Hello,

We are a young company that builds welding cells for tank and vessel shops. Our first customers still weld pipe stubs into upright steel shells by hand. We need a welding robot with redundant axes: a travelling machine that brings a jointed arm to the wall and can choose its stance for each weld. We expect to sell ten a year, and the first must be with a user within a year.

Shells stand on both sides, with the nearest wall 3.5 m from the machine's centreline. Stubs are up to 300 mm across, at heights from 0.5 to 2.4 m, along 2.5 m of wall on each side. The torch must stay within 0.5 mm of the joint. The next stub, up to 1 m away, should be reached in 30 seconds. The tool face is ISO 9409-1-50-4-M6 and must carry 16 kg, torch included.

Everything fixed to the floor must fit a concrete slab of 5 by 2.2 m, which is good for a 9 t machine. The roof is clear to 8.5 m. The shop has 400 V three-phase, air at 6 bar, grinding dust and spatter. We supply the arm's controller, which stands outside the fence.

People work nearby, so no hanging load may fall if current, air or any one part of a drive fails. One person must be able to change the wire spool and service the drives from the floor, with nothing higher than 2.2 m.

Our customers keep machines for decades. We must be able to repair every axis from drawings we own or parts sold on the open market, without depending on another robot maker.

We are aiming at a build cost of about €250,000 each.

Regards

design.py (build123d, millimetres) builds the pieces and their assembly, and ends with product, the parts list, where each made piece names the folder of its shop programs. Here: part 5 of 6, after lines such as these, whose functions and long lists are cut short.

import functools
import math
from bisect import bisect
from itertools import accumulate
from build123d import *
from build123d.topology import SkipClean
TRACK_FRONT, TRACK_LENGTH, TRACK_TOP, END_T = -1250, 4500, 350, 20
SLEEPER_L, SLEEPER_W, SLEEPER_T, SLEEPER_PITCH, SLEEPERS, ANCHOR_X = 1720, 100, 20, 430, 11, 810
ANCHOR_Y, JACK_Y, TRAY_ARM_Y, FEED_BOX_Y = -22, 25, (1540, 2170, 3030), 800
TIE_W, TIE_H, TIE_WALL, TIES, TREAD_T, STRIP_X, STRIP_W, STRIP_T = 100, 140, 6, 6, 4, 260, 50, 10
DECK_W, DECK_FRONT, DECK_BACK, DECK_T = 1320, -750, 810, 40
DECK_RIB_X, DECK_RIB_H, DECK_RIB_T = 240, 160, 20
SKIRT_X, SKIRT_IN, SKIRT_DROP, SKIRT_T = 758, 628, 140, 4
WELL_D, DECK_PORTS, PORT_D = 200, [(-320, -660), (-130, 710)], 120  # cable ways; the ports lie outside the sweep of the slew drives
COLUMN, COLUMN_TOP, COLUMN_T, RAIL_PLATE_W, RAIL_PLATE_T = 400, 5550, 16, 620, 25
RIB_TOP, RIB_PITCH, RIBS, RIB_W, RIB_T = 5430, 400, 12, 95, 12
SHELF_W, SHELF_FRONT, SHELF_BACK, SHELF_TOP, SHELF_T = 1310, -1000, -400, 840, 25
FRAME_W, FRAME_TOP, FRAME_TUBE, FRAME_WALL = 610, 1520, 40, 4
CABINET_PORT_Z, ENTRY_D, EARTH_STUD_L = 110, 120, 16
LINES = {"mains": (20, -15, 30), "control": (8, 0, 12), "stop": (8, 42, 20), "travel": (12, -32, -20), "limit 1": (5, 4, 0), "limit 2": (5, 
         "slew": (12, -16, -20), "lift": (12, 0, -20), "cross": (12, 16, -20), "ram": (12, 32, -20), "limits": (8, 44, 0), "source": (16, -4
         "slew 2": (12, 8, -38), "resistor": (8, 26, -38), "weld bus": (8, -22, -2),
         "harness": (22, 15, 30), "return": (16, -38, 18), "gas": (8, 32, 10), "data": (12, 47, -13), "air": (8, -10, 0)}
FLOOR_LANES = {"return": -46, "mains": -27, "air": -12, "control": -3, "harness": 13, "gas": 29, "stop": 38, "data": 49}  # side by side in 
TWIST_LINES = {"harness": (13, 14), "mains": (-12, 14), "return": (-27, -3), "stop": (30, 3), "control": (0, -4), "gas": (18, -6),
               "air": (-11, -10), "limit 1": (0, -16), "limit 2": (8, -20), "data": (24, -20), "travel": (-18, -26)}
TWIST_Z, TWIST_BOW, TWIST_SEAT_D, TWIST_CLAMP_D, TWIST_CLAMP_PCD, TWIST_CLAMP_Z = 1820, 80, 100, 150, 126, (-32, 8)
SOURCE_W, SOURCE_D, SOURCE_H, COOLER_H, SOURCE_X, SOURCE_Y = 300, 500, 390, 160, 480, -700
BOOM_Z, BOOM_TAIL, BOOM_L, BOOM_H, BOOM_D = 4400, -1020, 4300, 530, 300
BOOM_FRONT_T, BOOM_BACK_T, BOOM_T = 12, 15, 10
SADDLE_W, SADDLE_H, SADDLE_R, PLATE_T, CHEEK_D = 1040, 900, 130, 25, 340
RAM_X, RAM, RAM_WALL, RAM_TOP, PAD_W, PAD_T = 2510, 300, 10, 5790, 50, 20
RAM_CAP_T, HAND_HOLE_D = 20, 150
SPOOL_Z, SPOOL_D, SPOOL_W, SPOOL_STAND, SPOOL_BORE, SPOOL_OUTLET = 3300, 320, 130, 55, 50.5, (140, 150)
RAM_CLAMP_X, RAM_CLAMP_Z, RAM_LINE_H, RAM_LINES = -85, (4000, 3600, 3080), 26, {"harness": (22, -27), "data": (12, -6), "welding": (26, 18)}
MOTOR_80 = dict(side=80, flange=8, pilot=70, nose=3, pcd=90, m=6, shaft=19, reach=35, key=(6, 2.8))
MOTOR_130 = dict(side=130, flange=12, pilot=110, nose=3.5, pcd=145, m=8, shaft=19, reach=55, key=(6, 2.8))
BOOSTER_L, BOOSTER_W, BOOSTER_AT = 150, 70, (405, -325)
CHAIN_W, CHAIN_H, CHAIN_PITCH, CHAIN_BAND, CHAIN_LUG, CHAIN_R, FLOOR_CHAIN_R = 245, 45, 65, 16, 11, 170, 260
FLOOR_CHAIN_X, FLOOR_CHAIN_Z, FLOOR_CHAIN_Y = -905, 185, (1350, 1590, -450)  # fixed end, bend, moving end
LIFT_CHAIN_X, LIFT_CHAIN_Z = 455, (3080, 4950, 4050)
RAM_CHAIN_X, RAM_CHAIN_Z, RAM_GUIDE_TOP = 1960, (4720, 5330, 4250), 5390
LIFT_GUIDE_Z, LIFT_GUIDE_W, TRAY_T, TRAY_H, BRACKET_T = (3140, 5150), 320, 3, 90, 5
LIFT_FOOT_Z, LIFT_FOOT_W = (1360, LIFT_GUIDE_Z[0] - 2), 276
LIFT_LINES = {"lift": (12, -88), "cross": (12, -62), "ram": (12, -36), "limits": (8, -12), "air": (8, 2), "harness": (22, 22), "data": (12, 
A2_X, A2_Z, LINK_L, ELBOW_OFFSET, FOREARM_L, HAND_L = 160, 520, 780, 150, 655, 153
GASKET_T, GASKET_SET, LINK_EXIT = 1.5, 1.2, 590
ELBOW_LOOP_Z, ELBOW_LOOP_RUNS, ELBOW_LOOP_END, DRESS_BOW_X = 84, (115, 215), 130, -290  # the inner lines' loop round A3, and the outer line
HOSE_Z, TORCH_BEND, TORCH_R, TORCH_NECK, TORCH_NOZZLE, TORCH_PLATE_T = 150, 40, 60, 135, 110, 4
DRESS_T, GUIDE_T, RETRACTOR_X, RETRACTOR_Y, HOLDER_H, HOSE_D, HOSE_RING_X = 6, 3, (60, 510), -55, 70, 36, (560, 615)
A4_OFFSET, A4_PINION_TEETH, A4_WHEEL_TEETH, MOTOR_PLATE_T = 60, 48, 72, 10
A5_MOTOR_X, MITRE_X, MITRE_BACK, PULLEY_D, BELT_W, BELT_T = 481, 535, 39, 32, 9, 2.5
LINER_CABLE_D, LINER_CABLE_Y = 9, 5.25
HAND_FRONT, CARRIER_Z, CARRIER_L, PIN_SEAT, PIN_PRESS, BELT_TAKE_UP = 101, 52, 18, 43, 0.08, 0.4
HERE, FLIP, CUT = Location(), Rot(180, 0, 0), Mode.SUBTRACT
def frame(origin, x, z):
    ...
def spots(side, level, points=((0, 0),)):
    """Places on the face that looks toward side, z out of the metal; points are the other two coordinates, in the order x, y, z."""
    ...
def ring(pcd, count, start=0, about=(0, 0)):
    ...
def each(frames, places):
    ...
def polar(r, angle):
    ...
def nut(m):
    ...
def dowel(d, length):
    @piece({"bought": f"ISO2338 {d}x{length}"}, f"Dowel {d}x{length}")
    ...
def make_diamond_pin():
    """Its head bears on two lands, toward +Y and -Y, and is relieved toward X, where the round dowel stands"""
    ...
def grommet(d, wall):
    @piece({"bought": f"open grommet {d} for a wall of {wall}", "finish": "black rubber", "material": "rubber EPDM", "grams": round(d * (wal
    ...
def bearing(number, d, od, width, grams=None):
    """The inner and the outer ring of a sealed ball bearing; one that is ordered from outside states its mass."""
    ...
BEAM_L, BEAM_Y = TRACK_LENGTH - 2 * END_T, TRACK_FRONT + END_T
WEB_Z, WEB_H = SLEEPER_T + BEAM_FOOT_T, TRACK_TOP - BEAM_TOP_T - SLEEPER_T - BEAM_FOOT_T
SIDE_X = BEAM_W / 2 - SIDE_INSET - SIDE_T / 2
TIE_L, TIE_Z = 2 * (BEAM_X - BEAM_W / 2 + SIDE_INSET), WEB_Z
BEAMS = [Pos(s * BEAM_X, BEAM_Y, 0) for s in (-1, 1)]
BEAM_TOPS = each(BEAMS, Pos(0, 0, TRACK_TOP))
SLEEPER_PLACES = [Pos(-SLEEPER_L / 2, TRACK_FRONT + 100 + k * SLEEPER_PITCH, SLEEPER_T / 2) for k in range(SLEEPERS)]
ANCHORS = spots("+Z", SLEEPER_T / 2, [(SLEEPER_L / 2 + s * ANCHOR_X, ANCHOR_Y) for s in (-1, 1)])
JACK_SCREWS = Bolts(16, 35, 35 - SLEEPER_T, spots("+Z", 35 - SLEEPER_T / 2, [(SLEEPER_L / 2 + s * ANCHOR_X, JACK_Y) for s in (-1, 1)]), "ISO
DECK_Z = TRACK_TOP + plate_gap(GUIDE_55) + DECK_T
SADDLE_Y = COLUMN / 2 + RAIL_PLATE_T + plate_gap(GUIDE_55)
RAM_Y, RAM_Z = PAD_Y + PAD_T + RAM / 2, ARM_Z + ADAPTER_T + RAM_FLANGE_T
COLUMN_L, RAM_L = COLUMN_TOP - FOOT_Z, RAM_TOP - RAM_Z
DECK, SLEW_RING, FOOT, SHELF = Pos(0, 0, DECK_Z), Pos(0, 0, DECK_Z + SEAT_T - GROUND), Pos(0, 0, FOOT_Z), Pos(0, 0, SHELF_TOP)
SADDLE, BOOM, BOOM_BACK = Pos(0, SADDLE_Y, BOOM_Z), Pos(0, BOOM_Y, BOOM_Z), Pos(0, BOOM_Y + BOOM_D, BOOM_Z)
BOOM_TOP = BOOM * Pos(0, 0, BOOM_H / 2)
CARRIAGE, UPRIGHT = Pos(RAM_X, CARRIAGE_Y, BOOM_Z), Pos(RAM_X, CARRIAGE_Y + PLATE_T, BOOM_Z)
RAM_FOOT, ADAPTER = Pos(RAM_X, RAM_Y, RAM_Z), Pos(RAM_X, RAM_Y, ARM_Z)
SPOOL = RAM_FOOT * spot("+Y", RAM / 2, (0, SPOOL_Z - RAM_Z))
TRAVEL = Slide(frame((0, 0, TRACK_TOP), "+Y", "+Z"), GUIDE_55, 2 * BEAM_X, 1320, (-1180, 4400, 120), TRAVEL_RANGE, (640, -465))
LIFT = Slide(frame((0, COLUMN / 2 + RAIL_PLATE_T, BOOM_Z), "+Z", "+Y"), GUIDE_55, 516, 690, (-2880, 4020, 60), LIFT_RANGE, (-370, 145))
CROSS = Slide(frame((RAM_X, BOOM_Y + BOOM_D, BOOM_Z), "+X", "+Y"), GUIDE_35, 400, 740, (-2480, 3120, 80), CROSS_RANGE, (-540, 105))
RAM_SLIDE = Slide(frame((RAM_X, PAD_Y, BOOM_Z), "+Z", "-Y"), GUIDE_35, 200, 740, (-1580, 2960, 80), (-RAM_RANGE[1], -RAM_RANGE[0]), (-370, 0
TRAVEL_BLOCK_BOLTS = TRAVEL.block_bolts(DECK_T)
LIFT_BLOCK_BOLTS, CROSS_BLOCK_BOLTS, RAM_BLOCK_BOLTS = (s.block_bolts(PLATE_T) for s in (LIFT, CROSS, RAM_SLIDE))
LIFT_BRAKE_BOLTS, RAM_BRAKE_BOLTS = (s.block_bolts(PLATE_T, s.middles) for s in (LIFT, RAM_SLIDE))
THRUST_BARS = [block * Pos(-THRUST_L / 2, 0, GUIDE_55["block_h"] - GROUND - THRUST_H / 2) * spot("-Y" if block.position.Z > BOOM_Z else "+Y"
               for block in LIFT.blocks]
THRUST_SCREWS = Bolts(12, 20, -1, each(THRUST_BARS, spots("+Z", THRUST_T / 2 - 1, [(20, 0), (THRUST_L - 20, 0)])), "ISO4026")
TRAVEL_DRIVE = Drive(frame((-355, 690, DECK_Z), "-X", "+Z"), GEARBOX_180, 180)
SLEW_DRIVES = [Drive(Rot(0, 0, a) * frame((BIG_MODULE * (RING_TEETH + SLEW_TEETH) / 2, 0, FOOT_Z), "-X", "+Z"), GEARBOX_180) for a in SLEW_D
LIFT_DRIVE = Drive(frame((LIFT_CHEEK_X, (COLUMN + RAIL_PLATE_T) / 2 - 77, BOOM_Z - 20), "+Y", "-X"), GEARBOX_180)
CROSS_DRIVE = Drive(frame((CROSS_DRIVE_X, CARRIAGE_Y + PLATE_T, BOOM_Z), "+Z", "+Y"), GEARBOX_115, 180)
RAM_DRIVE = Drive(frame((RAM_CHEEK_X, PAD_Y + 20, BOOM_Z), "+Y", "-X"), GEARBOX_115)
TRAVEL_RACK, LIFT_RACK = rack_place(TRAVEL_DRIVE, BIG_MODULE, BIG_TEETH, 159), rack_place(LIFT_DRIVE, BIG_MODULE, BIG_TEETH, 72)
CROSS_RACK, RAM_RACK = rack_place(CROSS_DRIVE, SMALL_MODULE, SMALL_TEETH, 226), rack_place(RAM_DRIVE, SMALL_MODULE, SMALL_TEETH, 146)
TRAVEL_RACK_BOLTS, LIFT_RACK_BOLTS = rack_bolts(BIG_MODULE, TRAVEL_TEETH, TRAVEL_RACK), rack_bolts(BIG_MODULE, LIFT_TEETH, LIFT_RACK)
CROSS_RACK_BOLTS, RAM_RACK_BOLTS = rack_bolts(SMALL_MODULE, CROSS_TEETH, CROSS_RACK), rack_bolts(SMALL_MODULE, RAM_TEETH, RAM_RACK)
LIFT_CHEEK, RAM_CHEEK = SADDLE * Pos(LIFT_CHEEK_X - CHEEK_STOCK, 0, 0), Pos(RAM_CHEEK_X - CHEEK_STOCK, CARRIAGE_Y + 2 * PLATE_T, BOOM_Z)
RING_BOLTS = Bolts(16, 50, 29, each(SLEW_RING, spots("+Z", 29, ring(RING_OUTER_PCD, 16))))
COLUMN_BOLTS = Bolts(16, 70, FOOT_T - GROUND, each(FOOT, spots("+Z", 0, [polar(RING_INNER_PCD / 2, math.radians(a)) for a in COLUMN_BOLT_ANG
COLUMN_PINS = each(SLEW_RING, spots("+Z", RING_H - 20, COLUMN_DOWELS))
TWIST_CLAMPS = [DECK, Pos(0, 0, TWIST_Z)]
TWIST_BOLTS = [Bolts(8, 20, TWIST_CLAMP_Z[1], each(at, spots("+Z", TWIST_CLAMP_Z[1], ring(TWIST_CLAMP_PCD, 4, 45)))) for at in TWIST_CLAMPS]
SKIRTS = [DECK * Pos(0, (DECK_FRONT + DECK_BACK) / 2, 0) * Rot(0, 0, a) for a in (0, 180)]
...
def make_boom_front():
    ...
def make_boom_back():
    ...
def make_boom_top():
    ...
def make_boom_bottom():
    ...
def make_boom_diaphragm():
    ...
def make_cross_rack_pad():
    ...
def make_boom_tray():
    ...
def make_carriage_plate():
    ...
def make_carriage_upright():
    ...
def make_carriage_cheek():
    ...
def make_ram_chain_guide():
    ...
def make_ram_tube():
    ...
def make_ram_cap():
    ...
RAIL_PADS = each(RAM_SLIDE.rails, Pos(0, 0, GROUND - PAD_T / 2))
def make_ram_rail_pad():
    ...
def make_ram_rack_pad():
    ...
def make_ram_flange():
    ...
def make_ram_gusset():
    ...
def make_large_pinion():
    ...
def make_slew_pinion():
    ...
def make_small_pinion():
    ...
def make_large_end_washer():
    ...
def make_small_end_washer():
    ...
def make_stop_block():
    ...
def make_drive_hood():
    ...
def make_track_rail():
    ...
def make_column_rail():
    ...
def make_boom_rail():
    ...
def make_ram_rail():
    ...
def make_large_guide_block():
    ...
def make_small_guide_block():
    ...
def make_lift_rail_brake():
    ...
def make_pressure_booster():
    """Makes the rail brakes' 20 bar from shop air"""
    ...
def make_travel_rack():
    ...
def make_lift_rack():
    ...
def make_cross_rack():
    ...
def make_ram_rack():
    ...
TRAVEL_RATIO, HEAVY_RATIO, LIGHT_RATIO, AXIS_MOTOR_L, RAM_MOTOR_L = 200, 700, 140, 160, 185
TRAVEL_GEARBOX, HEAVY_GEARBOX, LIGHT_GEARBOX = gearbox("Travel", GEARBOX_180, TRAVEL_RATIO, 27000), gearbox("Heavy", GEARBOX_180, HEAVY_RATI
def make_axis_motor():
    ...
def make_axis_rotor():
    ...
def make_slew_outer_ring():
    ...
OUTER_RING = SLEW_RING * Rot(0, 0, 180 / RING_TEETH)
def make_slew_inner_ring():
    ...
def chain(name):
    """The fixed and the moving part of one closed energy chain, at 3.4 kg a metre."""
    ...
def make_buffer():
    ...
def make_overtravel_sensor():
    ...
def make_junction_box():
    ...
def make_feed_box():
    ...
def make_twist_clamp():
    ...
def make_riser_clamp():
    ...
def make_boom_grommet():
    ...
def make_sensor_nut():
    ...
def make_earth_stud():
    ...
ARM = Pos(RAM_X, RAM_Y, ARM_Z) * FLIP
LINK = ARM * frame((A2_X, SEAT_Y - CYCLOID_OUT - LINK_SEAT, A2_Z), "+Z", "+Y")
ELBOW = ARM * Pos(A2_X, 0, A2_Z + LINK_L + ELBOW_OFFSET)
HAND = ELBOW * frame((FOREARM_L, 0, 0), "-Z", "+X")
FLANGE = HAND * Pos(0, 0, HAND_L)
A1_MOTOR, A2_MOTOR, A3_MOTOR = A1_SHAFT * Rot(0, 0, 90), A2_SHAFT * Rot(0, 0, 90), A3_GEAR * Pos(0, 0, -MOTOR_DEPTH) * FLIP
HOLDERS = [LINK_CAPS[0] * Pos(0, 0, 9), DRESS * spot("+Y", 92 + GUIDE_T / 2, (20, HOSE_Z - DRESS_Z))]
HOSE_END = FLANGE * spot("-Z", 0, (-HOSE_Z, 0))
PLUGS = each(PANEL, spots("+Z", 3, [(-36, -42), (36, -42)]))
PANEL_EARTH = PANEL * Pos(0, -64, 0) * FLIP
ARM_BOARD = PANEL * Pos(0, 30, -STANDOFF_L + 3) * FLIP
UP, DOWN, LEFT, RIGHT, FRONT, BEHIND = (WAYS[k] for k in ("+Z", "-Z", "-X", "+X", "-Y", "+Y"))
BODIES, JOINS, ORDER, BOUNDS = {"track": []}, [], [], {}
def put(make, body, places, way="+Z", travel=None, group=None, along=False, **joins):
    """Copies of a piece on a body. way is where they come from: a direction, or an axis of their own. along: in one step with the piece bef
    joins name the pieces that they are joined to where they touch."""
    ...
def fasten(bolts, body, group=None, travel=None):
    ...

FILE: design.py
def nuts(bolts, sheet, body, group=None, travel=14):
    return put(nut(bolts.m), body, each(bolts.places, Pos(0, 0, -bolts.grip - sheet) * FLIP), group=group, travel=travel)


def bring_in(make, body, places, lift, aside):
    """Pieces that are brought in from the side, lift off their place along their own axis."""
    placed = []
    for place in each(HERE, places):
        placed += put(make, body, place)
        ORDER[-1] = {"put": ORDER[-1]["put"], "path": [[lift * v for v in ORDER[-1]["from"]], aside(place.position)]}
    return placed


def reach_in(bolts, body, lift, aside):
    return bring_in(bolts.make, body, bolts.places, lift, aside)


# ======== Cables ========
def on(body, place, *points, radius=0):
    return [(body, (place * Pos(*p)).position, radius) for p in points]

def cable(d, *legs, finish="black rubber"):
    """A cable along straight legs, with each corner rounded. A corner on no body is a free bow between its neighbours."""
    way = [corner for leg in legs for corner in leg]
    runs = [b[1] - a[1] for a, b in zip(way, way[1:])]
    through = [(way[0][0], way[0][1], runs[0].normalized())]
    for k, ((body, corner, radius), a, b) in enumerate(zip(way[1:], runs, runs[1:])):
        room = min(a.length / (2 if k else 1), b.length / (2 if k < len(runs) - 2 else 1)) - 0.5
        back = min((radius or 3.3 * d) * math.tan(math.radians(a.get_angle(b)) / 2), room)
        through += [(body, corner - a.normalized() * back, a.normalized()), (body, corner + b.normalized() * back, b.normalized())][back < 1:]
    through.append((way[-1][0], way[-1][1], runs[-1].normalized()))
    return {"d": d, "finish": finish, "through": [[body, [round(v, 1) for v in p], [round(v, 3) for v in t]] for body, p, t in through if body]}


def in_chain(name, fixed, moving, lane):
    at, (start, bend, end), r = CHAINS[name]
    middle = r - CHAIN_H / 2
    turn = [polar(middle / math.cos(math.pi / 12), math.radians(a)) for a in range(-75, 90, 30)]
    return (on(fixed, at, (-abs(bend - start), lane, CHAIN_H / 2)) + on(moving, at, *[(x, lane, r + z) for x, z in turn], radius=middle)
            + on(moving, at, (-abs(bend - end), lane, r + middle)))


def to_plug(body, motor, size, length, out):
    return on(body, motor, *[(size["side"] / 2 + 8 + x, 0, 0.71 * length) for x in (out, 0)])


PORT_Z, LIFT_RUN_Y = SHELF_TOP + CABINET_PORT_Z, (LIFT_CHAIN.position.Y + CHAIN_H / 2, SADDLE_Y - BRACKET_T - CHAIN_H / 2)


def at_port(line, *ys):
    _, x, z = LINES[line]
    return on("column", HERE, *[(x, y, PORT_Z + z) for y in ys])


def under_deck(line, *points):
    """The further forward a line lies in the slew's bundle, the higher it runs toward it."""
    return on("deck", HERE, *[(x, y, 350 - 1.5 * TWIST_LINES[line][1]) for x, y in points])


def across_slew(line):
    """From under the deck up through both clamps, with a bow between them that is the slack for the slew, then over and down to the port in the column's front."""
    (x, y), (_, port_x, port_z), (bottom, top) = TWIST_LINES[line], LINES[line], TWIST_CLAMP_Z
    down = -115 - 0.7 * port_z
    r = math.hypot(port_x - x, down - y) / 2
    crown = TWIST_Z + top + 10 + r
    return (under_deck(line, (x, y)) + on("deck", DECK, (x, y, top + 26), radius=DRESS_R) + on(None, HERE, (x, y + 2 * TWIST_BOW, (DECK_Z + TWIST_Z) / 2))
            + on("column", TWIST_CLAMPS[1], (x, y, bottom - 26), radius=DRESS_R) + on("column", HERE, (x, y, crown), (port_x, down, crown), radius=r) + at_port(line, down))


def from_track(line):
    """From the feed box through the floor chain, under the deck and up the middle of the slewing ring."""
    s, (px, py) = FLOOR_LANES[line], DECK_PORTS[0]
    x = FLOOR_CHAIN_X - 50 + s
    return (on("track", JUNCTIONS["track"], (60 + s, -22, BOX_SIZES["track"][2])) + on("track", HERE, (x, FEED_BOX_Y + 60 + s, FLOOR_CHAIN_Z + CHAIN_H / 2)) + in_chain("floor", "track", "deck", 50 - s)
            + on("deck", HERE, (x, py + s, 682), (-700, py + s, 545), (px, py + s, 545)) + under_deck(line, (px, py + s), (px / 2 - s, py + s)) + across_slew(line))


def from_amplifier(k, line):
    return on("column", AMPLIFIERS[k], (0, -80, 150), (0, CABINET_PORT_Z - 490, 150)) + at_port(line, -500)


def from_source(line, y, x, side=-1):
    """From the back of the welding source, or the cooler, into the gap behind the cabinet."""
    z = PORT_Z + LINES[line][2]
    return on("column", HERE, (side * SOURCE_X + x, SOURCE_Y + SOURCE_D / 2, z), (side * SOURCE_X + x, y, z)) + at_port(line, y)


def gap_y(lane):
    return -320 - lane / 2


def up_column(z, lane):
    """From the gap behind the cabinet up the riser's clamps and through the lift chain, to under the saddle."""
    run, y, under = LIFT_CHAIN_X + lane, gap_y(lane), LIFT_FOOT_Z[0] - 60 - max(lane, 0) / 3
    return (on("column", HERE, (170, y, z), (170, y, under), (run, y, under), (run, LIFT_RUN_Y[0], under)) + in_chain("lift", "column", "boom", lane)[1:]
            + on("boom", HERE, (run, LIFT_RUN_Y[1], 3900), (run, 480, 3900)))


def up_from(line):
    return at_port(line, gap_y(LANES[line])) + up_column(PORT_Z + LINES[line][2], LANES[line])


def along_boom(lane):
    """Through the boom and its chain, and round toward the carriage."""
    y, z = BOOM_CHAIN.position.Y - lane, BOOM_CHAIN.position.Z + CHAIN_H / 2
    return (on("boom", HERE, (LIFT_CHAIN_X + lane, 480, 4240), (965, y, 4240), (965, y, z)) + in_chain("boom", "boom", "carriage", lane)[1:-1]
            + on("carriage", HERE, (2870, y, TOP_RUN_Z), (2870, 680 + 0.7 * lane, TOP_RUN_Z)))


def behind_guide(lane, x):
    return on("carriage", HERE, (2230, 680 + 0.7 * lane, TOP_RUN_Z), (2140, 915, TOP_RUN_Z), (x, 915, TOP_RUN_Z))


def down_ram(line, lane):
    """Through the ram's chain, and down the clamps on its back."""
    x, front = RAM_CHAIN_X - lane, RAM_CHAIN.position.Y + CHAIN_H / 2
    back, z = front + 2 * CHAIN_R - CHAIN_H, RAM_CHAIN_Z[2] - 110 - RAM_LINES[line][1]
    return (behind_guide(lane, x) + on("carriage", HERE, (x, 915, 4570), (x, front, 4570)) + in_chain("ram", "carriage", "ram", -lane)[:-1]
            + on("ram", HERE, (x, back, z), (2220, RAM_LINE_Y, z), (ram_line_x(line), RAM_LINE_Y, z), (ram_line_x(line), RAM_LINE_Y, RAM_Z + 100)))


def ram_line_x(line):
    return RAM_X + RAM_CLAMP_X + RAM_LINES[line][1]


def to_base(plug):
    return on("ram", HERE, (2230, RAM_LINE_Y, RAM_Z + 100), (2085, plug.position.Y, RAM_Z + 60)) + on("ram", plug, (0, 0, 185), (0, 0, 90))


def down_arm(side, y):
    """Outside the arm to the feeder: a bow behind the base that is the slack for A1 and A2, the holder on the shoulder, and a bow behind the link for A3."""
    eye = (ARM.inverse() * HOLDERS[0] * Pos(0, 0, HOLDER_H)).position.Y
    return (on("ram", ARM, (100 + 2 * side, -850, -140), radius=DRESS_R) + on("turret", ARM, (A2_X + side, -850, 250), (A2_X + side, eye, 250), radius=DRESS_R)
            + on("link", ARM, (A2_X + side, eye, A2_Z + 160), (A2_X + side, -800, A2_Z + 480), radius=DRESS_R)
            + on("elbow", ELBOW, (side, -800, -80), (DRESS_BOW_X - side, -260, -80), (DRESS_BOW_X - side, y, -80), (170, y, -30), radius=DRESS_R))


def through_base(plug, a, b):
    """From a plug down through the A1 centre tube; a and b are the line's place in the bundle."""
    return on("ram", plug, (a / 1.3, b / 1.3, -18), (a / 1.3, b / 1.3, -70)) + on("ram", ARM, (a, b, 108 + b), (a, b, 240)) + on("turret", ARM, (a, b, 434 + b), (a, 115 + b, 434 + b))


def through_link(plug, a, b):
    """On through the A2 centre tube and the link, and flat into the gap between link and arm housing, where a loop rolls round the A3 reducer."""
    out, z, (inner, outer), end = LINK_EXIT + b, ELBOW_LOOP_Z + 0.7 * a, ELBOW_LOOP_RUNS, LINK_L + ELBOW_LOOP_END - b
    return (through_base(plug, a, b) + on("turret", ARM, (A2_X + a, 115 + b, 425 + b), (A2_X + a, 115 + b, A2_Z + b))
            + on("link", LINK, (b, a, b - 6), (out, a, b - 6), (out, a, z))
            + on("link", LINK, (out, -outer / 2, z), (out + outer / 2, b - outer, z), (end, b - outer, z), (end, -b - inner, z), radius=inner)
            + on("elbow", LINK, (LINK_L - 70 + 0.7 * a, -b - inner, z)))


def behind_elbow(y):
    return on("elbow", ELBOW, (-115, y, -200))


def through_forearm(y):
    return behind_elbow(y) + on("elbow", ELBOW, (-115, y, 0)) + on("forearm", ELBOW, (-60, y, 0), (294, y, 0))


def jumper(d, a, b, y, depth, reach=45):
    """A link between the top or the bottom terminals of two devices in the cabinet."""
    return cable(d, on("column", a, (0, y, depth), (0, y + math.copysign(reach, y), depth)), on("column", b, (0, y + math.copysign(reach, y), depth), (0, y, depth)))


LANES = {line: lane for line, (_, lane) in LIFT_LINES.items()}
RAM_LINE_Y, DRESS_R = RAM_Y + RAM / 2 + RAM_LINE_H, 180
TOP_RUN_Z = BOOM_CHAIN.position.Z + 2 * CHAIN_R - CHAIN_H / 2
axis_plug = lambda body, drive, out: to_plug(body, drive.motor, MOTOR_80, AXIS_MOTOR_L, out)
sensor_tail = lambda body, place: on(body, place, (0, 0, 84), (0, 0, 108))
board_socket = lambda body, board, x, y, out: on(body, board, (x, y, 1.6), (x, y, out))
earth_stud = lambda body, place, out: on(body, place, (0, 0, EARTH_STUD_L + out), (0, 0, EARTH_STUD_L))
booster_port = lambda x: on("boom", BOOSTER, *[(x, BOOSTER_W / 2 + out, BOOSTER_W / 2) for out in (0, 130)])
relay_front = lambda x, y, out: on("column", SAFETY_RELAY, (x, y, 112), (x, y, out))
BUNDLE, EARTH, AIR = ring(29, 6), "#9bc21c plastic", "#2a62c8 plastic"
CABLES = [
    # Mains at its full section through both contactors to the breakers, and from each breaker to its load
    cable(20, from_track("mains"), at_port("mains", -529), on("column", CONTACTORS[0], (0, -120, 76), (0, -45, 76))),
    jumper(10, *CONTACTORS, 45, 50, 36),
    jumper(10, CONTACTORS[1], BREAKER, -45, 50, 34),
    jumper(10, BREAKER, SOURCE_BREAKER, -45, 64, 34),
    jumper(10, CONTACTORS[0], SUPPLY_BREAKER, -45, 34, 34),
    cable(6, on("column", SUPPLY_BREAKER, (0, 45, 30), (0, 84, 30)), on("column", SUPPLY, (0, 84, 30), (0, 60, 30))),
    cable(16, from_source("source", -385, 0), at_port("source", -625), on("column", SOURCE_BREAKER, (0, 98, 172), (0, 98, 60), (0, 45, 60))),
    *[cable(8, on("column", BREAKER, (8 * k - 20, 45, 80), (8 * k - 20, 76, 80)), on("column", a, (0, -108, 130), (0, -80, 130))) for k, a in enumerate(AMPLIFIERS)],
    cable(8, from_source("cooler", -385, 0, 1), at_port("cooler", -590), on("column", BREAKER, (0, 72, 150), (0, 72, 92), (0, 45, 92))),
    # The amplifiers' common DC link, and its braking resistor
    *[jumper(8, a, b, 80, 60 + 20 * (k % 2), 28) for k, (a, b) in enumerate(zip(AMPLIFIERS, AMPLIFIERS[1:]))],
    cable(8, on("column", AMPLIFIERS[3], (14, -80, 165), (14, -398, 165)), at_port("resistor", -500, -270), on("column", RESISTOR, (110, -248, 40), (110, -60, 40))),
    # Earth: the feed box to track and tray; the mains' core to the cabinet's stud, and from there to door and column; the arm's from its harness
    cable(6, on("track", JUNCTIONS["track"], (-150, 0, 50)), earth_stud("track", EARTH_STUDS["track"], 34), finish=EARTH),
    cable(6, on("track", JUNCTIONS["track"], (150, 50, 77)), earth_stud("track", EARTH_STUDS["tray"], 31), finish=EARTH),
    cable(5, on("column", CONTACTORS[0], (-15, -45, 88), (-15, -100, 88)), earth_stud("column", EARTH_STUDS["cabinet"], 44), finish=EARTH),
    cable(5, earth_stud("column", EARTH_STUDS["cabinet"], 200)[::-1], on("column", CABINET, (0, 120, 30)), earth_stud("column", EARTH_STUDS["door"], 60), finish=EARTH),
    cable(5, earth_stud("column", EARTH_STUDS["cabinet"], 25)[::-1], at_port("earth", -494, -330), earth_stud("column", EARTH_STUDS["column"], 50), finish=EARTH),
    cable(5, on("ram", PLUGS[0], (0, -10, -18), (0, -10, -45)), earth_stud("ram", PANEL_EARTH, 26), finish=EARTH),
    # The controller's bus from amplifier to amplifier and on to the welding source, and the amplifiers' 24 V
    cable(8, from_track("control"), at_port("control", -603), on("column", AMPLIFIERS[0], (-18, -200, 150), (-18, -80, 150))),
    *[cable(5, on("column", a, (0, y, 182), (0, y, 205)), on("column", b, (0, y + 10, 205), (0, y + 10, 182))) for a, b in zip(AMPLIFIERS, AMPLIFIERS[1:]) for y in (0, 30)],
    cable(5, on("column", SUPPLY, (0, 30, 132), (0, 30, 225)), on("column", AMPLIFIERS[0], (0, 10, 225), (0, 10, 182))),
    cable(8, on("column", AMPLIFIERS[5], (-18, -80, 160), (-18, -362, 160)), at_port("weld bus", -500), from_source("weld bus", -366, 100)[::-1]),
    # The work's return lead, the shielding gas, and the cooler's flow and return
    cable(16, from_track("return"), from_source("return", -300, -60)[::-1]),
    cable(8, from_track("gas"), from_source("gas", -262, -110)[::-1]),
    *[cable(10, on("column", COOLER, (60, SOURCE_D / 2, z), (60, SOURCE_D / 2 + 85, z)), on("column", SOURCE, (60, SOURCE_D / 2 + 85, z), (60, SOURCE_D / 2, z))) for z in (25, 45)],
    # The safety relay: its 24 V, both channels of the stop button and of the cell's stops, each contactor's coil and mirror contact, each amplifier's safe torque off, and the brakes' supply
    cable(5, on("column", SUPPLY, (0, -20, 132), (0, -20, 200)), relay_front(-6, -8, 200)[::-1]),
    cable(6, relay_front(6, 8, 147), on("column", CABINET, (196, 250, 330), (196, 150, 380), (170, 150, 480)), on("column", STOP_BUTTON, (0, 0, -80), (0, 0, -45))),
    cable(8, from_track("stop"), at_port("stop", -594), relay_front(6, -24, 141)[::-1]),
    *[cable(6, relay_front(-6, y, 136), on("column", c, (0, y, 136), (0, y, 112))) for c, y in zip(CONTACTORS, (8, 0))],
    *[cable(5, relay_front(6 * (k % 3) - 6, 18 + 8 * (k // 3), 215), on("column", a, (0, -45, 215), (0, -45, 182))) for k, a in enumerate(AMPLIFIERS)],
    cable(5, board_socket("column", CABINET_BOARD, -42, 16, 135), relay_front(-6, -24, 135)[::-1]),
    *[cable(5, board_socket("column", CABINET_BOARD, 16 * k - 38, -22, 205), on("column", a, (0, -30, 205), (0, -30, 182))) for k, a in enumerate(AMPLIFIERS)],
    # Rail brakes: shop air from the feed box to the booster, its 20 bar to the lift's and on to the ram's, and a lead to each valve
    cable(8, from_track("air"), up_from("air")[:-1], booster_port(52)[::-1], finish=AIR),
    cable(8, booster_port(-60), on("boom", HERE, (60, 290, 3910), (60, 290, 4330), (208, 290, 4330)), finish=AIR),
    cable(8, on("boom", HERE, (208, 290, 4470), (-208, 290, 4470)), finish=AIR),
    cable(8, on("boom", HERE, (208, 290, 4360), (40, 290, 4360), (40, 290, 3870), (40, 480, 3870), (457, 480, 3870)), along_boom(LANES["air"]),
          on("carriage", HERE, (2720, 745, TOP_RUN_Z), (2720, 745, 4440), (2645, 745, 4440)), finish=AIR),
    cable(8, on("carriage", HERE, (2575, 741, 4440), (2445, 741, 4440)), finish=AIR),
    *[cable(5, on("boom", HERE, (x, 360, 3980), (x, 360, 3925), (x, 290, 3925), (x, 290, 4305), (side, 290, 4305))) for x, side in ((-60, -208), (-20, 208))],
    *[cable(5, on("carriage", HERE, (1990, 744, z), (x, 744, z), (x, 744, 4305))) for x, z in ((2410, 4222), (2610, 4212))],
    # One hybrid cable (power, brake, encoder) to each carrier motor
    cable(12, from_amplifier(0, "travel"), across_slew("travel")[::-1], under_deck("travel", (DECK_PORTS[1][0], TWIST_LINES["travel"][1]), DECK_PORTS[1]), axis_plug("deck", TRAVEL_DRIVE, 177)),
    cable(12, from_amplifier(1, "slew"), at_port("slew", -250), on("column", HERE, (310, -250, PORT_Z - 20)), axis_plug("column", SLEW_DRIVES[0], 122)),
    cable(12, from_amplifier(2, "slew 2"), at_port("slew 2", -250), on("column", HERE, (-335, -250, PORT_Z - 38), (-335, 310, PORT_Z - 38)), axis_plug("column", SLEW_DRIVES[1], 122)),
    cable(12, from_amplifier(3, "lift"), up_from("lift"), on("boom", HERE, (367, 480, 4118), (-600, 480, 4118), (-684, 290, 4118)), axis_plug("boom", LIFT_DRIVE, 106)),
    cable(12, from_amplifier(4, "cross"), up_from("cross"), along_boom(LANES["cross"]), on("carriage", HERE, (2690, 700, TOP_RUN_Z), (2690, 960, TOP_RUN_Z), (2690, 960, BOOM_Z - 160)), axis_plug("carriage", CROSS_DRIVE, 112)),
    cable(12, from_amplifier(5, "ram"), up_from("ram"), along_boom(LANES["ram"]), behind_guide(LANES["ram"], 2011), to_plug("carriage", RAM_DRIVE.motor, MOTOR_80, RAM_MOTOR_L, 63)),
    # Overtravel sensors
    cable(8, on("column", AMPLIFIERS[5], (18, -80, 130), (18, -358, 130)), at_port("limits", -490), up_from("limits")[:-1],
          on("boom", HERE, (443, 440, 3900), (443, 440, 4030)), on("boom", JUNCTIONS["saddle"], (-30, 0, 110), (-30, 0, 70))),
    cable(8, on("boom", JUNCTIONS["saddle"], (30, -25, 70), (30, -25, 150)), on("boom", HERE, (443, 480, 4055)), along_boom(LANES["limits"]), behind_guide(LANES["limits"], 1865),
          on("carriage", JUNCTIONS["carriage"], (-45, 0, 205), (-45, 0, 70))),
    *[cable(5, sensor_tail("deck", s), on("deck", HERE, (440, 735 + k, 511), (DECK_PORTS[1][0] + 20, 735 + k, 511)), under_deck(line, (DECK_PORTS[1][0] + 20, 735 + k), (-50 + k, -80)),
            across_slew(line), at_port(line, -585), on("column", AMPLIFIERS[0], (18 + k, -360, 165), (18 + k, -80, 165))) for s, k, line in zip(TRAVEL.sensors, (-6, 0), ("limit 1", "limit 2"))],
    *[cable(5, sensor_tail("boom", s), on("boom", JUNCTIONS["saddle"], (120, y, 55), (80, y, 55))) for s, y in zip(LIFT.sensors, (25, -25))],
    *[cable(5, sensor_tail("carriage", s), on("carriage", JUNCTIONS["carriage"], (x, -25, 100), (x, -25, 70))) for s, x in zip(CROSS.sensors, (10, 60))],
    *[cable(5, sensor_tail("carriage", s), on("carriage", HERE, (s.position.X - 60 - x, 649, s.position.Z), (s.position.X - 60 - x, 649, 4146 - x / 5)),
            on("carriage", JUNCTIONS["carriage"], (x + 70, 39 + x / 5, -61), (x, 92, -61), (x, 92, 35), (x, 50, 35))) for s, x in zip(RAM_SLIDE.sensors, (10, 50))],
    # The arm's motor harness and data cable, up to its base
    *[cable(LINES[line][0], from_track(line), up_from(line), along_boom(LANES[line]), down_ram(line, LANES[line]), to_base(plug)) for line, plug in zip(("harness", "data"), PLUGS)],
    # To the feeder: the welding package (current, water, gas, control) from the source, and the wire's conduit from the spool
    cable(26, on("column", SOURCE, (0, SOURCE_D / 2, 230), (0, gap_y(LANES["welding"]) - SOURCE_Y, 230)), up_column(SHELF_TOP + 230, LANES["welding"]),
          along_boom(LANES["welding"]), down_ram("welding", LANES["welding"]), down_arm(-6, 125)),
    cable(12, on("ram", SPOOL, *[(SPOOL_OUTLET[0], y, SPOOL_STAND + SPOOL_W / 2) for y in (SPOOL_OUTLET[1], 405)], radius=DRESS_R), down_arm(13, 150)),
    # Inside the arm: the brakes' supply, one hybrid cable to each motor, and the line of the seam and collision sensors
    *[cable(4, board_socket("ram", ARM_BOARD, x, y, 45), on("ram", PLUGS[0], (0, 10, -52), (0, 10, -18))) for x, y in ((-42, 16), *[(16 * k - 38, -22) for k in range(6)])],
    cable(8, on("ram", PLUGS[1], (0, 8, -18), (0, 8, -60)), on("ram", PLUGS[0], (8, 0, -60), (8, 0, -18))),
    cable(13, through_base(PLUGS[0], *BUNDLE[3]), on("turret", ARM, (-90, 115, 434)), to_plug("turret", A1_MOTOR, MOTOR_130, 255, 42)),
    cable(13, through_base(PLUGS[0], *BUNDLE[4]), on("turret", ARM, (-13, 206, 410)), to_plug("turret", A2_MOTOR, MOTOR_130, 255, 40)),
    cable(12, through_link(PLUGS[0], *BUNDLE[0]), on("elbow", ELBOW, (-115, 160, -235)), to_plug("elbow", A3_MOTOR, MOTOR_130, 190, 40)),
    cable(9, through_link(PLUGS[0], *BUNDLE[1]), behind_elbow(30), on("elbow", ELBOW, (-115, A4_OFFSET, -35), (-170, A4_OFFSET, -35))),
    cable(LINER_CABLE_D, through_link(PLUGS[0], *BUNDLE[5]), through_forearm(-LINER_CABLE_Y), on("forearm", ELBOW, (311, 0, 35), (A5_MOTOR_X - 136, 0, 35))),
    cable(LINER_CABLE_D, through_link(PLUGS[0], *BUNDLE[2]), through_forearm(LINER_CABLE_Y), on("forearm", ELBOW, (316, 36, 0), (520, 36, 0), (545, 68, 0), (FOREARM_L + 4, 68, 0)), on("hand", HAND, (0, 8, 0), (0, -8, CARRIER_Z - 28))),
    cable(7, through_link(PLUGS[1], 0, 0), behind_elbow(95), on("elbow", ELBOW, (-115, 95, -76), (170, 95, -76))),
    cable(3, on("hand", HAND, (0, 6, CARRIER_Z - 28), (0, 6, 15), (0, 18, 15), (0, 18, 26), (0, 24.5, 34), (0, 24.5, CARRIER_Z + 19))),
    cable(2, on("hand", HAND, (0, -5, CARRIER_Z - 28), (0, -5, 23), (0, -19, 23), (0, -19, CARRIER_Z - 20))),
    # The torch hose, from the feeder through its holder and in a loop to the retractor, and the leads of torch, seam sensor and collision sensor
    cable(HOSE_D, on("elbow", ELBOW, (235, 150, 16), (235, 163.5, HOSE_Z), (-300, 163.5, HOSE_Z), (-300, RETRACTOR_Y, HOSE_Z), (HOSE_RING_X[-1] + 40, RETRACTOR_Y, HOSE_Z)),
          on("flange", HOSE_END, (0, 0, 65), (0, 0, 10)), finish="#4c4c50 plastic"),
    cable(20, on("flange", FLANGE, (-HOSE_Z, 0, -10), (-HOSE_Z, 0, 80), (-70, 0, 52), (-34, 0, 52))),
    cable(4, on("flange", FLANGE, (-HOSE_Z, 11, -10), (-HOSE_Z, 11, 28), (-40, 42, 26), (60, 42, 26), (60, 24, 26))),
    cable(4, on("flange", FLANGE, (-HOSE_Z, -11, -10), (-HOSE_Z, -11, 28), (-14, -11, 28))),
]

if __name__ == "__main__":
    floor_chain, lift_chain, boom_chain, ram_chain = (chain(name) for name in CHAINS)
    bearing_6806, bearing_6001, bearing_6006, bearing_6900 = bearing(6806, 30, 42, 7, 26), bearing(6001, 12, 28, 8), bearing(6006, 30, 55, 13, 115), bearing(6900, 10, 22, 6)
    beam_sides = each(BEAMS, [Pos(s * SIDE_X, 0, WEB_Z) for s in (-1, 1)])
    ties = [Pos(-TIE_L / 2, BEAM_Y + TIE_W / 2 + k * (BEAM_L - TIE_W) / (TIES - 1), TIE_Z + TIE_H / 2) for k in range(TIES)]
    ribs = [frame((s * COLUMN / 2, COLUMN / 2, RIB_TOP - k * RIB_PITCH), *axes) for s, axes in ((-1, ("-X", "+Z")), (1, ("+X", "-Z"))) for k in range(RIBS)]
    foot_gussets = [FOOT * Rot(0, 0, a) * frame((COLUMN / 2, y, 0), "+X", "-Y") for a, ys in ((0, (-185, 70)), (180, (185, -70)), (270, (-185, 185))) for y in ys]
    ram_gussets = [RAM_FOOT * Rot(0, 0, a) * frame((RAM / 2, y, 0), "+X", "-Y") for a in (0, 180) for y in (-110, 110)]
    diaphragms = [BOOM * Pos(x, 0, 0) for x in (BOOM_TAIL + 15, 30, 1030, 2030, BOOM_TAIL + BOOM_L - 15)]
    post_y = SHELF_BACK - FRAME_TUBE / 2
    assembly = Compound(children=[
        *put(make_sleeper, "track", SLEEPER_PLACES),  # Sleeper
        *put(make_beam_foot, "track", each(BEAMS, Pos(0, 0, SLEEPER_T)), weld="Sleeper"),  # Beam foot
        *put(make_beam_web, "track", each(BEAMS, Pos(0, 0, WEB_Z)), weld="Beam foot"),  # Beam web
        *put(make_left_beam_top, "track", BEAM_TOPS[0], weld="Beam web"),  # Left beam top
        *put(make_right_beam_top, "track", BEAM_TOPS[1], weld="Beam web"),  # Right beam top
        *put(make_feed_side, "track", beam_sides[0], LEFT, weld="Beam foot, Left beam top"),  # Feed side
        *put(make_beam_side, "track", beam_sides[1::2], RIGHT, weld="Beam foot, Left beam top, Right beam top"),  # Beam side
        *put(make_beam_side, "track", beam_sides[2], LEFT, weld="Beam foot, Right beam top"),  # Beam side
        *put(make_cross_tie, "track", ties, FRONT, TRACK_LENGTH, weld="Beam side"),  # Cross tie
        *put(make_tread_plate, "track", Pos(0, BEAM_Y, TIE_Z + TIE_H), FRONT, weld="Cross tie"),  # Tread plate
        *put(make_tread_strip, "track", [Pos(s * STRIP_X, BEAM_Y, TIE_Z + TIE_H + TREAD_T + STRIP_T / 2) for s in (-1, 1)], travel=200, weld="Tread plate"),  # Tread strip
        *put(make_track_end, "track", [Pos(0, TRACK_FRONT, 0), Pos(0, TRACK_FRONT + TRACK_LENGTH, 0) * Rot(0, 0, 180)], "-Y", weld="Beam foot, Left beam top, Right beam top"),  # Track end
        *put(make_travel_rack_pad, "track", TRAVEL_PAD, weld="Left beam top"),  # Travel rack pad
        *put(make_tray_arm, "track", TRAY_ARMS, LEFT, weld="Feed side"),  # Tray arm
        *put(make_earth_stud, "track", EARTH_STUDS["track"], weld="Feed side"),  # Earth stud
        *put(JACK_SCREWS.make, "track", each(SLEEPER_PLACES, JACK_SCREWS.places)),  # Bolt M16x35
        *put(make_anchor, "track", each(SLEEPER_PLACES, ANCHORS), travel=400),  # Anchor
        *put(make_floor_tray, "track", FLOOR_CHAIN, group="floor tray"),  # Floor tray
        *put(make_earth_stud, "track", EARTH_STUDS["tray"], group="floor tray", weld="Floor tray"),  # Earth stud
        *fasten(FLOOR_TRAY_BOLTS, "track"),  # Button screw M4x8
        *put(make_feed_box, "track", JUNCTIONS["track"]),  # Feed box
        *fasten(JUNCTION_BOLTS["track"], "track"),  # Button screw M6x16
        *put(make_travel_rack, "track", TRAVEL_RACK),  # Travel rack
        *fasten(TRAVEL_RACK_BOLTS, "track"),  # Cap screw M12x55

        *put(make_track_rail, "track", TRAVEL.rails),  # Track rail
        *fasten(TRAVEL.rail_bolts, "track"),  # Cap screw M14x45
        *put(make_stop_block, "track", TRAVEL.stops),  # Stop block
        *fasten(TRAVEL.stop_bolts, "track"),  # Cap screw M10x50
        *put(make_buffer, "track", TRAVEL.buffers),  # Buffer
        *put(make_large_guide_block, "deck", TRAVEL.blocks, "+X", TRAVEL.run_on),  # Large guide block
        *put(make_deck, "deck", DECK, group="deck"),  # Deck
        *put(make_deck_rib, "deck", [DECK * Pos(s * DECK_RIB_X, 0, -DECK_T) for s in (-1, 1)], DOWN, group="deck", weld="Deck"),  # Deck rib
        *put(make_pilot_ring, "deck", TRAVEL_DRIVE.at, group="deck", weld="Deck"),  # Pilot ring
        *put(make_ring_seat, "deck", DECK, group="deck", weld="Deck"),  # Ring seat
        *put(grommet(PORT_D, DECK_T), "deck", each(DECK, spots("+Z", 0, DECK_PORTS)), group="deck", snap="Deck"),  # Grommet 120x40
        *put(make_twist_clamp, "deck", TWIST_CLAMPS[0], group="deck"),  # Twist clamp
        *fasten(TWIST_BOLTS[0], "deck", "deck"),  # Cap screw M8x20
        *put(make_stop_block, "deck", TRAVEL.striker, group="deck"),  # Stop block
        *fasten(TRAVEL.striker_bolts, "deck", "deck"),  # Cap screw M10x50
        *put(make_overtravel_sensor, "deck", TRAVEL.sensors, group="deck"),  # Overtravel sensor
        *put(make_sensor_nut, "deck", each(TRAVEL.sensor_holes, Pos(0, 0, -DECK_T) * FLIP), travel=70, group="deck"),  # Sensor nut
        *fasten(TRAVEL_BLOCK_BOLTS, "deck"),  # Cap screw M12x55
        *put(TRAVEL_GEARBOX[0], "deck", TRAVEL_DRIVE.at, group="travel drive"),  # Travel gearbox
        *put(TRAVEL_GEARBOX[1], "travel pinion", TRAVEL_DRIVE.at, group="travel drive", along=True),  # Travel gearbox shaft
        *put(TRAVEL_GEARBOX[2], "travel rotor", TRAVEL_DRIVE.at, group="travel drive", along=True),  # Travel gearbox sun
        *put(make_axis_motor, "deck", TRAVEL_DRIVE.motor, group="travel drive"),  # Axis motor
        *put(make_axis_rotor, "travel rotor", TRAVEL_DRIVE.shaft, group="travel drive", along=True),  # Axis rotor
        *fasten(TRAVEL_DRIVE.motor_bolts, "deck", "travel drive"),  # Cap screw M6x20
        *put(make_large_pinion, "travel pinion", TRAVEL_DRIVE.pinion, "-Z", group="travel drive"),  # Large pinion
        *put(make_large_end_washer, "travel pinion", TRAVEL_DRIVE.washer, group="travel drive"),  # Large end washer
        *fasten(TRAVEL_DRIVE.end_bolt, "travel pinion", "travel drive"),  # Cap screw M12x25
        *fasten(TRAVEL_DRIVE.bolts, "deck"),  # Cap screw M12x40
        *put(make_drive_hood, "deck", TRAVEL_DRIVE.hood),  # Drive hood
        *fasten(TRAVEL_DRIVE.hood_bolts, "deck"),  # Cap screw M5x16
        *put(make_slew_inner_ring, "column", SLEW_RING, group="slewing ring"),  # Slew inner ring
        *put(make_slew_outer_ring, "deck", OUTER_RING, group="slewing ring", along=True),  # Slew outer ring
        *put(dowel(12, 40), "column", COLUMN_PINS[0], group="slewing ring", press="Slew inner ring"),  # Dowel 12x40
        *put(make_diamond_pin, "column", COLUMN_PINS[1], group="slewing ring", press="Slew inner ring"),  # Diamond pin
        *fasten(RING_BOLTS, "deck"),  # Cap screw M16x50
        *put(make_rail_plate, "column", FOOT, group="column"),  # Rail plate
        *put(make_twist_bracket, "column", TWIST_CLAMPS[1], FRONT, group="column", weld="Rail plate"),  # Twist bracket
        *put(make_column_side, "column", [FOOT * Pos(s * (COLUMN - COLUMN_T) / 2, 0, 0) for s in (-1, 1)], FRONT, group="column", weld="Rail plate"),  # Column side
        *put(make_column_front, "column", FOOT, FRONT, group="column", weld="Column side"),  # Column front
        *put(make_column_foot, "column", FOOT, DOWN, group="column", weld="Rail plate, Column side, Column front"),  # Column foot
        *put(make_column_rib, "column", ribs, "+X", group="column", weld="Rail plate, Column side"),  # Column rib
        *put(make_foot_gusset, "column", foot_gussets[:4], "+X", group="column", weld="Column foot, Column side"),  # Foot gusset
        *put(make_foot_gusset, "column", foot_gussets[4:], "+X", group="column", weld="Column foot, Column front"),  # Foot gusset
        *put(make_shelf, "column", SHELF, FRONT, group="column", weld="Column front"),  # Shelf
        *put(make_earth_stud, "column", EARTH_STUDS["column"], group="column", weld="Shelf"),  # Earth stud
        *put(make_frame_post, "column", [frame((s * FRAME_X, post_y, SHELF_TOP), "+Z", "-X") for s in (-1, 1)], UP, group="column", weld="Shelf"),  # Frame post
        *put(make_frame_stay, "column", [Pos(s * FRAME_X, SHELF_BACK - FRAME_TUBE - STAY_RUN, SHELF_TOP) * Rot(0, 0, 90) * Rot(0, -STAY_ANGLE, 0) for s in (-1, 1)], FRONT, group="column", weld="Shelf, Frame post"),  # Frame stay
        *put(make_frame_bar, "column", [Pos(-FRAME_W / 2, SHELF_FRONT + 30, SHELF_TOP + FRAME_TUBE / 2), Pos(-FRAME_W / 2, post_y, FRAME_TOP - FRAME_TUBE / 2)], group="column", weld="Shelf, Frame post"),  # Frame bar
        *put(make_frame_tie, "column", [Pos(s * 160, SHELF_BACK, FRAME_TOP - FRAME_TUBE / 2) * Rot(0, 0, 90) for s in (-1, 1)], group="column", weld="Frame bar, Column front"),  # Frame tie
        *put(HEAVY_GEARBOX[0], "column", SLEW_DRIVES[0].at, group="column"),  # Heavy gearbox
        *put(HEAVY_GEARBOX[1], "slew pinion", SLEW_DRIVES[0].at, group="column", along=True),  # Heavy gearbox shaft
        *put(HEAVY_GEARBOX[2], "slew rotor", SLEW_DRIVES[0].at, group="column", along=True),  # Heavy gearbox sun
        *put(make_axis_motor, "column", SLEW_DRIVES[0].motor, group="column"),  # Axis motor
        *put(make_axis_rotor, "slew rotor", SLEW_DRIVES[0].shaft, group="column", along=True),  # Axis rotor
        *fasten(SLEW_DRIVES[0].motor_bolts, "column", "column"),  # Cap screw M6x20
        *put(make_slew_pinion, "slew pinion", SLEW_DRIVES[0].pinion, "-Z", group="column"),  # Slew pinion
        *put(make_large_end_washer, "slew pinion", SLEW_DRIVES[0].washer, group="column"),  # Large end washer
        *fasten(SLEW_DRIVES[0].end_bolt, "slew pinion", "column"),  # Cap screw M12x25
        *fasten(SLEW_DRIVES[0].bolts, "column", "column"),  # Cap screw M12x40
        *put(HEAVY_GEARBOX[0], "column", SLEW_DRIVES[1].at, group="column"),  # Heavy gearbox
        *put(HEAVY_GEARBOX[1], "slew 2 pinion", SLEW_DRIVES[1].at, group="column", along=True),  # Heavy gearbox shaft
        *put(HEAVY_GEARBOX[2], "slew 2 rotor", SLEW_DRIVES[1].at, group="column", along=True),  # Heavy gearbox sun
        *put(make_axis_motor, "column", SLEW_DRIVES[1].motor, group="column"),  # Axis motor
        *put(make_axis_rotor, "slew 2 rotor", SLEW_DRIVES[1].shaft, group="column", along=True),  # Axis rotor
        *fasten(SLEW_DRIVES[1].motor_bolts, "column", "column"),  # Cap screw M6x20
        *put(make_slew_pinion, "slew 2 pinion", SLEW_DRIVES[1].pinion, "-Z", group="column"),  # Slew pinion
        *put(make_large_end_washer, "slew 2 pinion", SLEW_DRIVES[1].washer, group="column"),  # Large end washer
        *fasten(SLEW_DRIVES[1].end_bolt, "slew 2 pinion", "column"),  # Cap screw M12x25
        *fasten(SLEW_DRIVES[1].bolts, "column", "column"),  # Cap screw M12x40
        *put(make_drive_hood, "column", [drive.hood for drive in SLEW_DRIVES]),  # Drive hood
        *fasten(SLEW_DRIVES[0].hood_bolts, "column"),  # Cap screw M5x16
        *fasten(SLEW_DRIVES[1].hood_bolts, "column"),  # Cap screw M5x16
        *reach_in(COLUMN_BOLTS, "column", 410, lambda p: (0, 700, 0) if p.Y > COLUMN / 2 else (math.copysign(900, p.X), 0, 0)),  # Cap screw M16x70
        *bring_in(make_twist_clamp, "column", TWIST_CLAMPS[1], TWIST_LIFT - TWIST_CLAMP_Z[0] / 2, lambda p: (0, -COLUMN, 0)),  # Twist clamp
        *reach_in(TWIST_BOLTS[1], "column", TWIST_LIFT, lambda p: (0, -COLUMN, 0)),  # Cap screw M8x20
        *put(make_chain_wall, "deck", CHAIN_WALL, group="chain wall"),  # Chain wall
        *put(make_tow_plate, "deck", TOW_PLATE, group="chain wall", weld="Chain wall"),  # Tow plate
        *put(make_floor_chain_shelf, "deck", CHAIN_WALL, LEFT, group="chain wall", weld="Chain wall"),  # Floor chain shelf
        *put(make_left_skirt, "deck", SKIRTS[1], RIGHT, group="chain wall"),  # Left skirt
        *fasten(CHAIN_WALL_BOLTS, "deck", "chain wall"),  # Button screw M6x16
        *nuts(CHAIN_WALL_BOLTS, SKIRT_T, "deck", "chain wall"),  # Nut M6
        *put(make_right_skirt, "deck", SKIRTS[0], RIGHT),  # Right skirt
        *fasten(SKIRT_BOLTS, "deck"),  # Button screw M6x16
        *put(floor_chain[0], "track", FLOOR_CHAIN, BEHIND, 3800),  # Floor chain run
        *put(floor_chain[1], "deck", FLOOR_CHAIN, along=True),  # Floor chain loop
        *reach_in(FIXED_END["floor"], "track", 150, lambda p: (-600, 0, 0)),  # Cap screw M5x20
        *nuts(FIXED_END["floor"], TRAY_T, "track"),  # Nut M5
        *fasten(MOVING_END["floor"], "deck"),  # Cap screw M5x16
        *put(make_lift_rack, "column", LIFT_RACK),  # Lift rack
        *fasten(LIFT_RACK_BOLTS, "column"),  # Cap screw M12x55
        *put(make_column_rail, "column", LIFT.rails),  # Column rail
        *fasten(LIFT.rail_bolts, "column"),  # Cap screw M14x45
        *put(make_stop_block, "column", LIFT.stops),  # Stop block
        *fasten(LIFT.stop_bolts, "column"),  # Cap screw M10x50
        *put(make_buffer, "column", LIFT.buffers),  # Buffer
        *put(make_large_guide_block, "boom", LIFT.blocks[:2], "+X", LIFT.run_on),  # Large guide block
        *put(make_lift_rail_brake, "boom", LIFT.middles, "+X", LIFT.run_on),  # Lift rail brake
        *put(make_large_guide_block, "boom", LIFT.blocks[2:], "+X", LIFT.run_on),  # Large guide block
        *put(make_boom_back, "boom", BOOM_BACK, group="boom"),  # Boom back
        *put(make_boom_bottom, "boom", BOOM * Pos(0, 0, BOOM_T - BOOM_H / 2), FRONT, group="boom", weld="Boom back"),  # Boom bottom
        *put(make_boom_diaphragm, "boom", diaphragms, FRONT, group="boom", weld="Boom back, Boom bottom"),  # Boom diaphragm
        *put(make_boom_top, "boom", BOOM_TOP, group="boom", weld="Boom back, Boom diaphragm"),  # Boom top
        *put(make_boom_front, "boom", BOOM, FRONT, group="boom", weld="Boom top, Boom bottom"),  # Boom front
        *put(make_cross_rack_pad, "boom", CROSS_PAD, group="boom", weld="Boom back"),  # Cross rack pad
        *put(make_saddle, "boom", SADDLE, FRONT, group="boom", weld="Boom front"),  # Saddle
        *put(make_saddle_cheek, "boom", LIFT_CHEEK, FRONT, group="boom", weld="Saddle"),  # Saddle cheek
        *put(make_saddle_gusset, "boom", [LIFT_CHEEK * Pos(0, 0, s * 270) * Rot(0, 0, 180) for s in (-1, 1)], LEFT, group="boom", weld="Saddle, Saddle cheek"),  # Saddle gusset
        *put(make_thrust_bar, "boom", THRUST_BARS, FRONT, group="boom", weld="Saddle"),  # Thrust bar
        *fasten(THRUST_SCREWS, "boom", "boom", 24),  # Set screw M12x20
        *put(make_lift_tow_plate, "boom", LIFT_TOW, FRONT, group="boom", weld="Saddle"),  # Lift tow plate
        *put(make_stop_block, "boom", LIFT.striker, group="boom"),  # Stop block
        *fasten(LIFT.striker_bolts, "boom", "boom"),  # Cap screw M10x50
        *put(make_overtravel_sensor, "boom", LIFT.sensors, group="boom"),  # Overtravel sensor
        *put(make_sensor_nut, "boom", each(LIFT.sensor_holes, Pos(0, 0, -PLATE_T) * FLIP), travel=70, group="boom"),  # Sensor nut
        *fasten(LIFT_BLOCK_BOLTS, "boom"),  # Cap screw M12x40
        *fasten(LIFT_BRAKE_BOLTS, "boom", travel=400),  # Cap screw M12x40
        *put(HEAVY_GEARBOX[0], "boom", LIFT_DRIVE.at, group="lift drive"),  # Heavy gearbox
        *put(HEAVY_GEARBOX[1], "lift pinion", LIFT_DRIVE.at, group="lift drive", along=True),  # Heavy gearbox shaft
        *put(HEAVY_GEARBOX[2], "lift rotor", LIFT_DRIVE.at, group="lift drive", along=True),  # Heavy gearbox sun
        *put(make_axis_motor, "boom", LIFT_DRIVE.motor, group="lift drive"),  # Axis motor
        *put(make_axis_rotor, "lift rotor", LIFT_DRIVE.shaft, group="lift drive", along=True),  # Axis rotor
        *fasten(LIFT_DRIVE.motor_bolts, "boom", "lift drive"),  # Cap screw M6x20
        *put(make_large_pinion, "lift pinion", LIFT_DRIVE.pinion, "-Z", group="lift drive"),  # Large pinion
        *put(make_large_end_washer, "lift pinion", LIFT_DRIVE.washer, group="lift drive"),  # Large end washer
        *fasten(LIFT_DRIVE.end_bolt, "lift pinion", "lift drive"),  # Cap screw M12x25
        *fasten(LIFT_DRIVE.bolts, "boom"),  # Cap screw M12x40
        *put(make_drive_hood, "boom", LIFT_DRIVE.hood),  # Drive hood
        *fasten(LIFT_DRIVE.hood_bolts, "boom"),  # Cap screw M5x16
        *put(make_junction_box, "boom", JUNCTIONS["saddle"]),  # Junction box
        *fasten(JUNCTION_BOLTS["saddle"], "boom"),  # Button screw M6x16
        *put(make_pressure_booster, "boom", BOOSTER),  # Pressure booster
        *fasten(BOOSTER_BOLTS, "boom"),  # Button screw M6x16
        *put(make_lift_chain_guide, "column", LIFT_GUIDE, RIGHT),  # Lift chain guide
        *fasten(LIFT_GUIDE_BOLTS, "column"),  # Button screw M6x16
        *put(make_lift_chain_foot, "column", LIFT_GUIDE, group="chain foot"),  # Lift chain foot
        *put(make_lift_chain_keeper, "column", LIFT_GUIDE, RIGHT, group="chain foot", weld="Lift chain foot"),  # Lift chain keeper
        *put(make_riser_clamp, "column", RISER_CLAMPS, group="chain foot"),  # Riser clamp
        *fasten(RISER_CLAMP_BOLTS, "column", "chain foot"),  # Cap screw M5x20
        *nuts(RISER_CLAMP_BOLTS, TRAY_T, "column", "chain foot"),  # Nut M5
        *fasten(LIFT_FOOT_BOLTS, "column"),  # Button screw M6x16
        *put(lift_chain[0], "column", LIFT_CHAIN, UP, 4300),  # Lift chain run
        *put(lift_chain[1], "boom", LIFT_CHAIN, along=True),  # Lift chain loop
        *reach_in(FIXED_END["lift"], "column", 150, lambda p: (LIFT_CHAIN_X - p.X, 500, 0)),  # Cap screw M5x20
        *nuts(FIXED_END["lift"], TRAY_T, "column"),  # Nut M5
        *fasten(MOVING_END["lift"], "boom"),  # Cap screw M5x16
        *put(make_boom_grommet, "boom", BOOM * Pos(0, 0, BOOM_T - BOOM_H / 2), DOWN, glue="Boom bottom"),  # Boom grommet
        *put(make_boom_tray, "boom", BOOM_CHAIN),  # Boom tray
        *fasten(BOOM_TRAY_BOLTS, "boom"),  # Button screw M6x10
        *put(make_cross_rack, "boom", CROSS_RACK),  # Cross rack
        *fasten(CROSS_RACK_BOLTS, "boom"),  # Cap screw M8x35
        *put(make_boom_rail, "boom", CROSS.rails),  # Boom rail
        *fasten(CROSS.rail_bolts, "boom"),  # Cap screw M8x30
        *put(make_stop_block, "boom", CROSS.stops),  # Stop block
        *fasten(CROSS.stop_bolts, "boom"),  # Cap screw M10x50
        *put(make_buffer, "boom", CROSS.buffers),  # Buffer
        *put(make_small_guide_block, "carriage", CROSS.blocks, "+X", CROSS.run_on),  # Small guide block
        *put(make_carriage_plate, "carriage", CARRIAGE, group="carriage"),  # Carriage plate
        *put(make_carriage_upright, "carriage", UPRIGHT, BEHIND, group="carriage", weld="Carriage plate"),  # Carriage upright
        *put(make_carriage_cheek, "carriage", RAM_CHEEK, BEHIND, group="carriage", weld="Carriage upright"),  # Carriage cheek
        *put(make_stop_block, "carriage", CROSS.striker, group="carriage"),  # Stop block
        *fasten(CROSS.striker_bolts, "carriage", "carriage"),  # Cap screw M10x50
        *put(make_overtravel_sensor, "carriage", CROSS.sensors, group="carriage"),  # Overtravel sensor
        *put(make_sensor_nut, "carriage", each(CROSS.sensor_holes, Pos(0, 0, -PLATE_T) * FLIP), travel=70, group="carriage"),  # Sensor nut
        *put(make_stop_block, "carriage", RAM_SLIDE.striker, group="carriage"),  # Stop block
        *fasten(RAM_SLIDE.striker_bolts, "carriage", "carriage"),  # Cap screw M10x50
        *put(make_overtravel_sensor, "carriage", RAM_SLIDE.sensors, group="carriage"),  # Overtravel sensor
        *put(make_sensor_nut, "carriage", each(RAM_SLIDE.sensor_holes, Pos(0, 0, -PLATE_T) * FLIP), travel=70, group="carriage"),  # Sensor nut
        *fasten(CROSS_BLOCK_BOLTS, "carriage"),  # Cap screw M8x35
        *put(LIGHT_GEARBOX[0], "carriage", CROSS_DRIVE.at, group="cross drive"),  # Light gearbox
        *put(LIGHT_GEARBOX[1], "cross pinion", CROSS_DRIVE.at, group="cross drive", along=True),  # Light gearbox shaft
        *put(LIGHT_GEARBOX[2], "cross rotor", CROSS_DRIVE.at, group="cross drive", along=True),  # Light gearbox sun
        *put(make_axis_motor, "carriage", CROSS_DRIVE.motor, group="cross drive"),  # Axis motor
        *put(make_axis_rotor, "cross rotor", CROSS_DRIVE.shaft, group="cross drive", along=True),  # Axis rotor
        *fasten(CROSS_DRIVE.motor_bolts, "carriage", "cross drive"),  # Cap screw M6x20
        *put(make_small_pinion, "cross pinion", CROSS_DRIVE.pinion, "-Z", group="cross drive"),  # Small pinion
        *put(make_small_end_washer, "cross pinion", CROSS_DRIVE.washer, group="cross drive"),  # Small end washer
        *fasten(CROSS_DRIVE.end_bolt, "cross pinion", "cross drive"),  # Cap screw M10x25
        *fasten(CROSS_DRIVE.bolts, "carriage"),  # Cap screw M8x25
        *put(make_junction_box, "carriage", JUNCTIONS["carriage"]),  # Junction box
        *fasten(JUNCTION_BOLTS["carriage"], "carriage"),  # Button screw M6x16
        *put(make_ram_chain_guide, "carriage", RAM_CHAIN),  # Ram chain guide
        *fasten(RAM_GUIDE_BOLTS, "carriage"),  # Button screw M6x16
        *put(make_ram_tube, "ram", RAM_FOOT, group="ram"),  # Ram tube
        *put(make_ram_flange, "ram", RAM_FOOT, DOWN, group="ram", weld="Ram tube"),  # Ram flange
        *put(make_ram_cap, "ram", RAM_FOOT * Pos(0, 0, RAM_L - RAM_CAP_T), group="ram", weld="Ram tube"),  # Ram cap
        *put(make_ram_gusset, "ram", ram_gussets, "+X", group="ram", weld="Ram tube, Ram flange"),  # Ram gusset
        *put(make_ram_rail_pad, "ram", RAIL_PADS, group="ram", weld="Ram tube"),  # Ram rail pad
        *put(make_ram_rack_pad, "ram", RAM_PAD, group="ram", weld="Ram tube"),  # Ram rack pad
        *put(make_ram_rack, "ram", RAM_RACK, group="ram"),  # Ram rack
        *fasten(RAM_RACK_BOLTS, "ram", "ram"),  # Cap screw M8x35
        *put(make_ram_rail, "ram", RAM_SLIDE.rails, group="ram"),  # Ram rail
        *fasten(RAM_SLIDE.rail_bolts, "ram", "ram"),  # Cap screw M8x30
        *put(make_stop_block, "ram", RAM_SLIDE.stops, group="ram"),  # Stop block
        *fasten(RAM_SLIDE.stop_bolts, "ram", "ram"),  # Cap screw M10x50
        *put(make_buffer, "ram", RAM_SLIDE.buffers, group="ram"),  # Buffer
        *put(make_small_guide_block, "carriage", RAM_SLIDE.blocks[:2], "+X", RAM_SLIDE.run_on, group="ram"),  # Small guide block
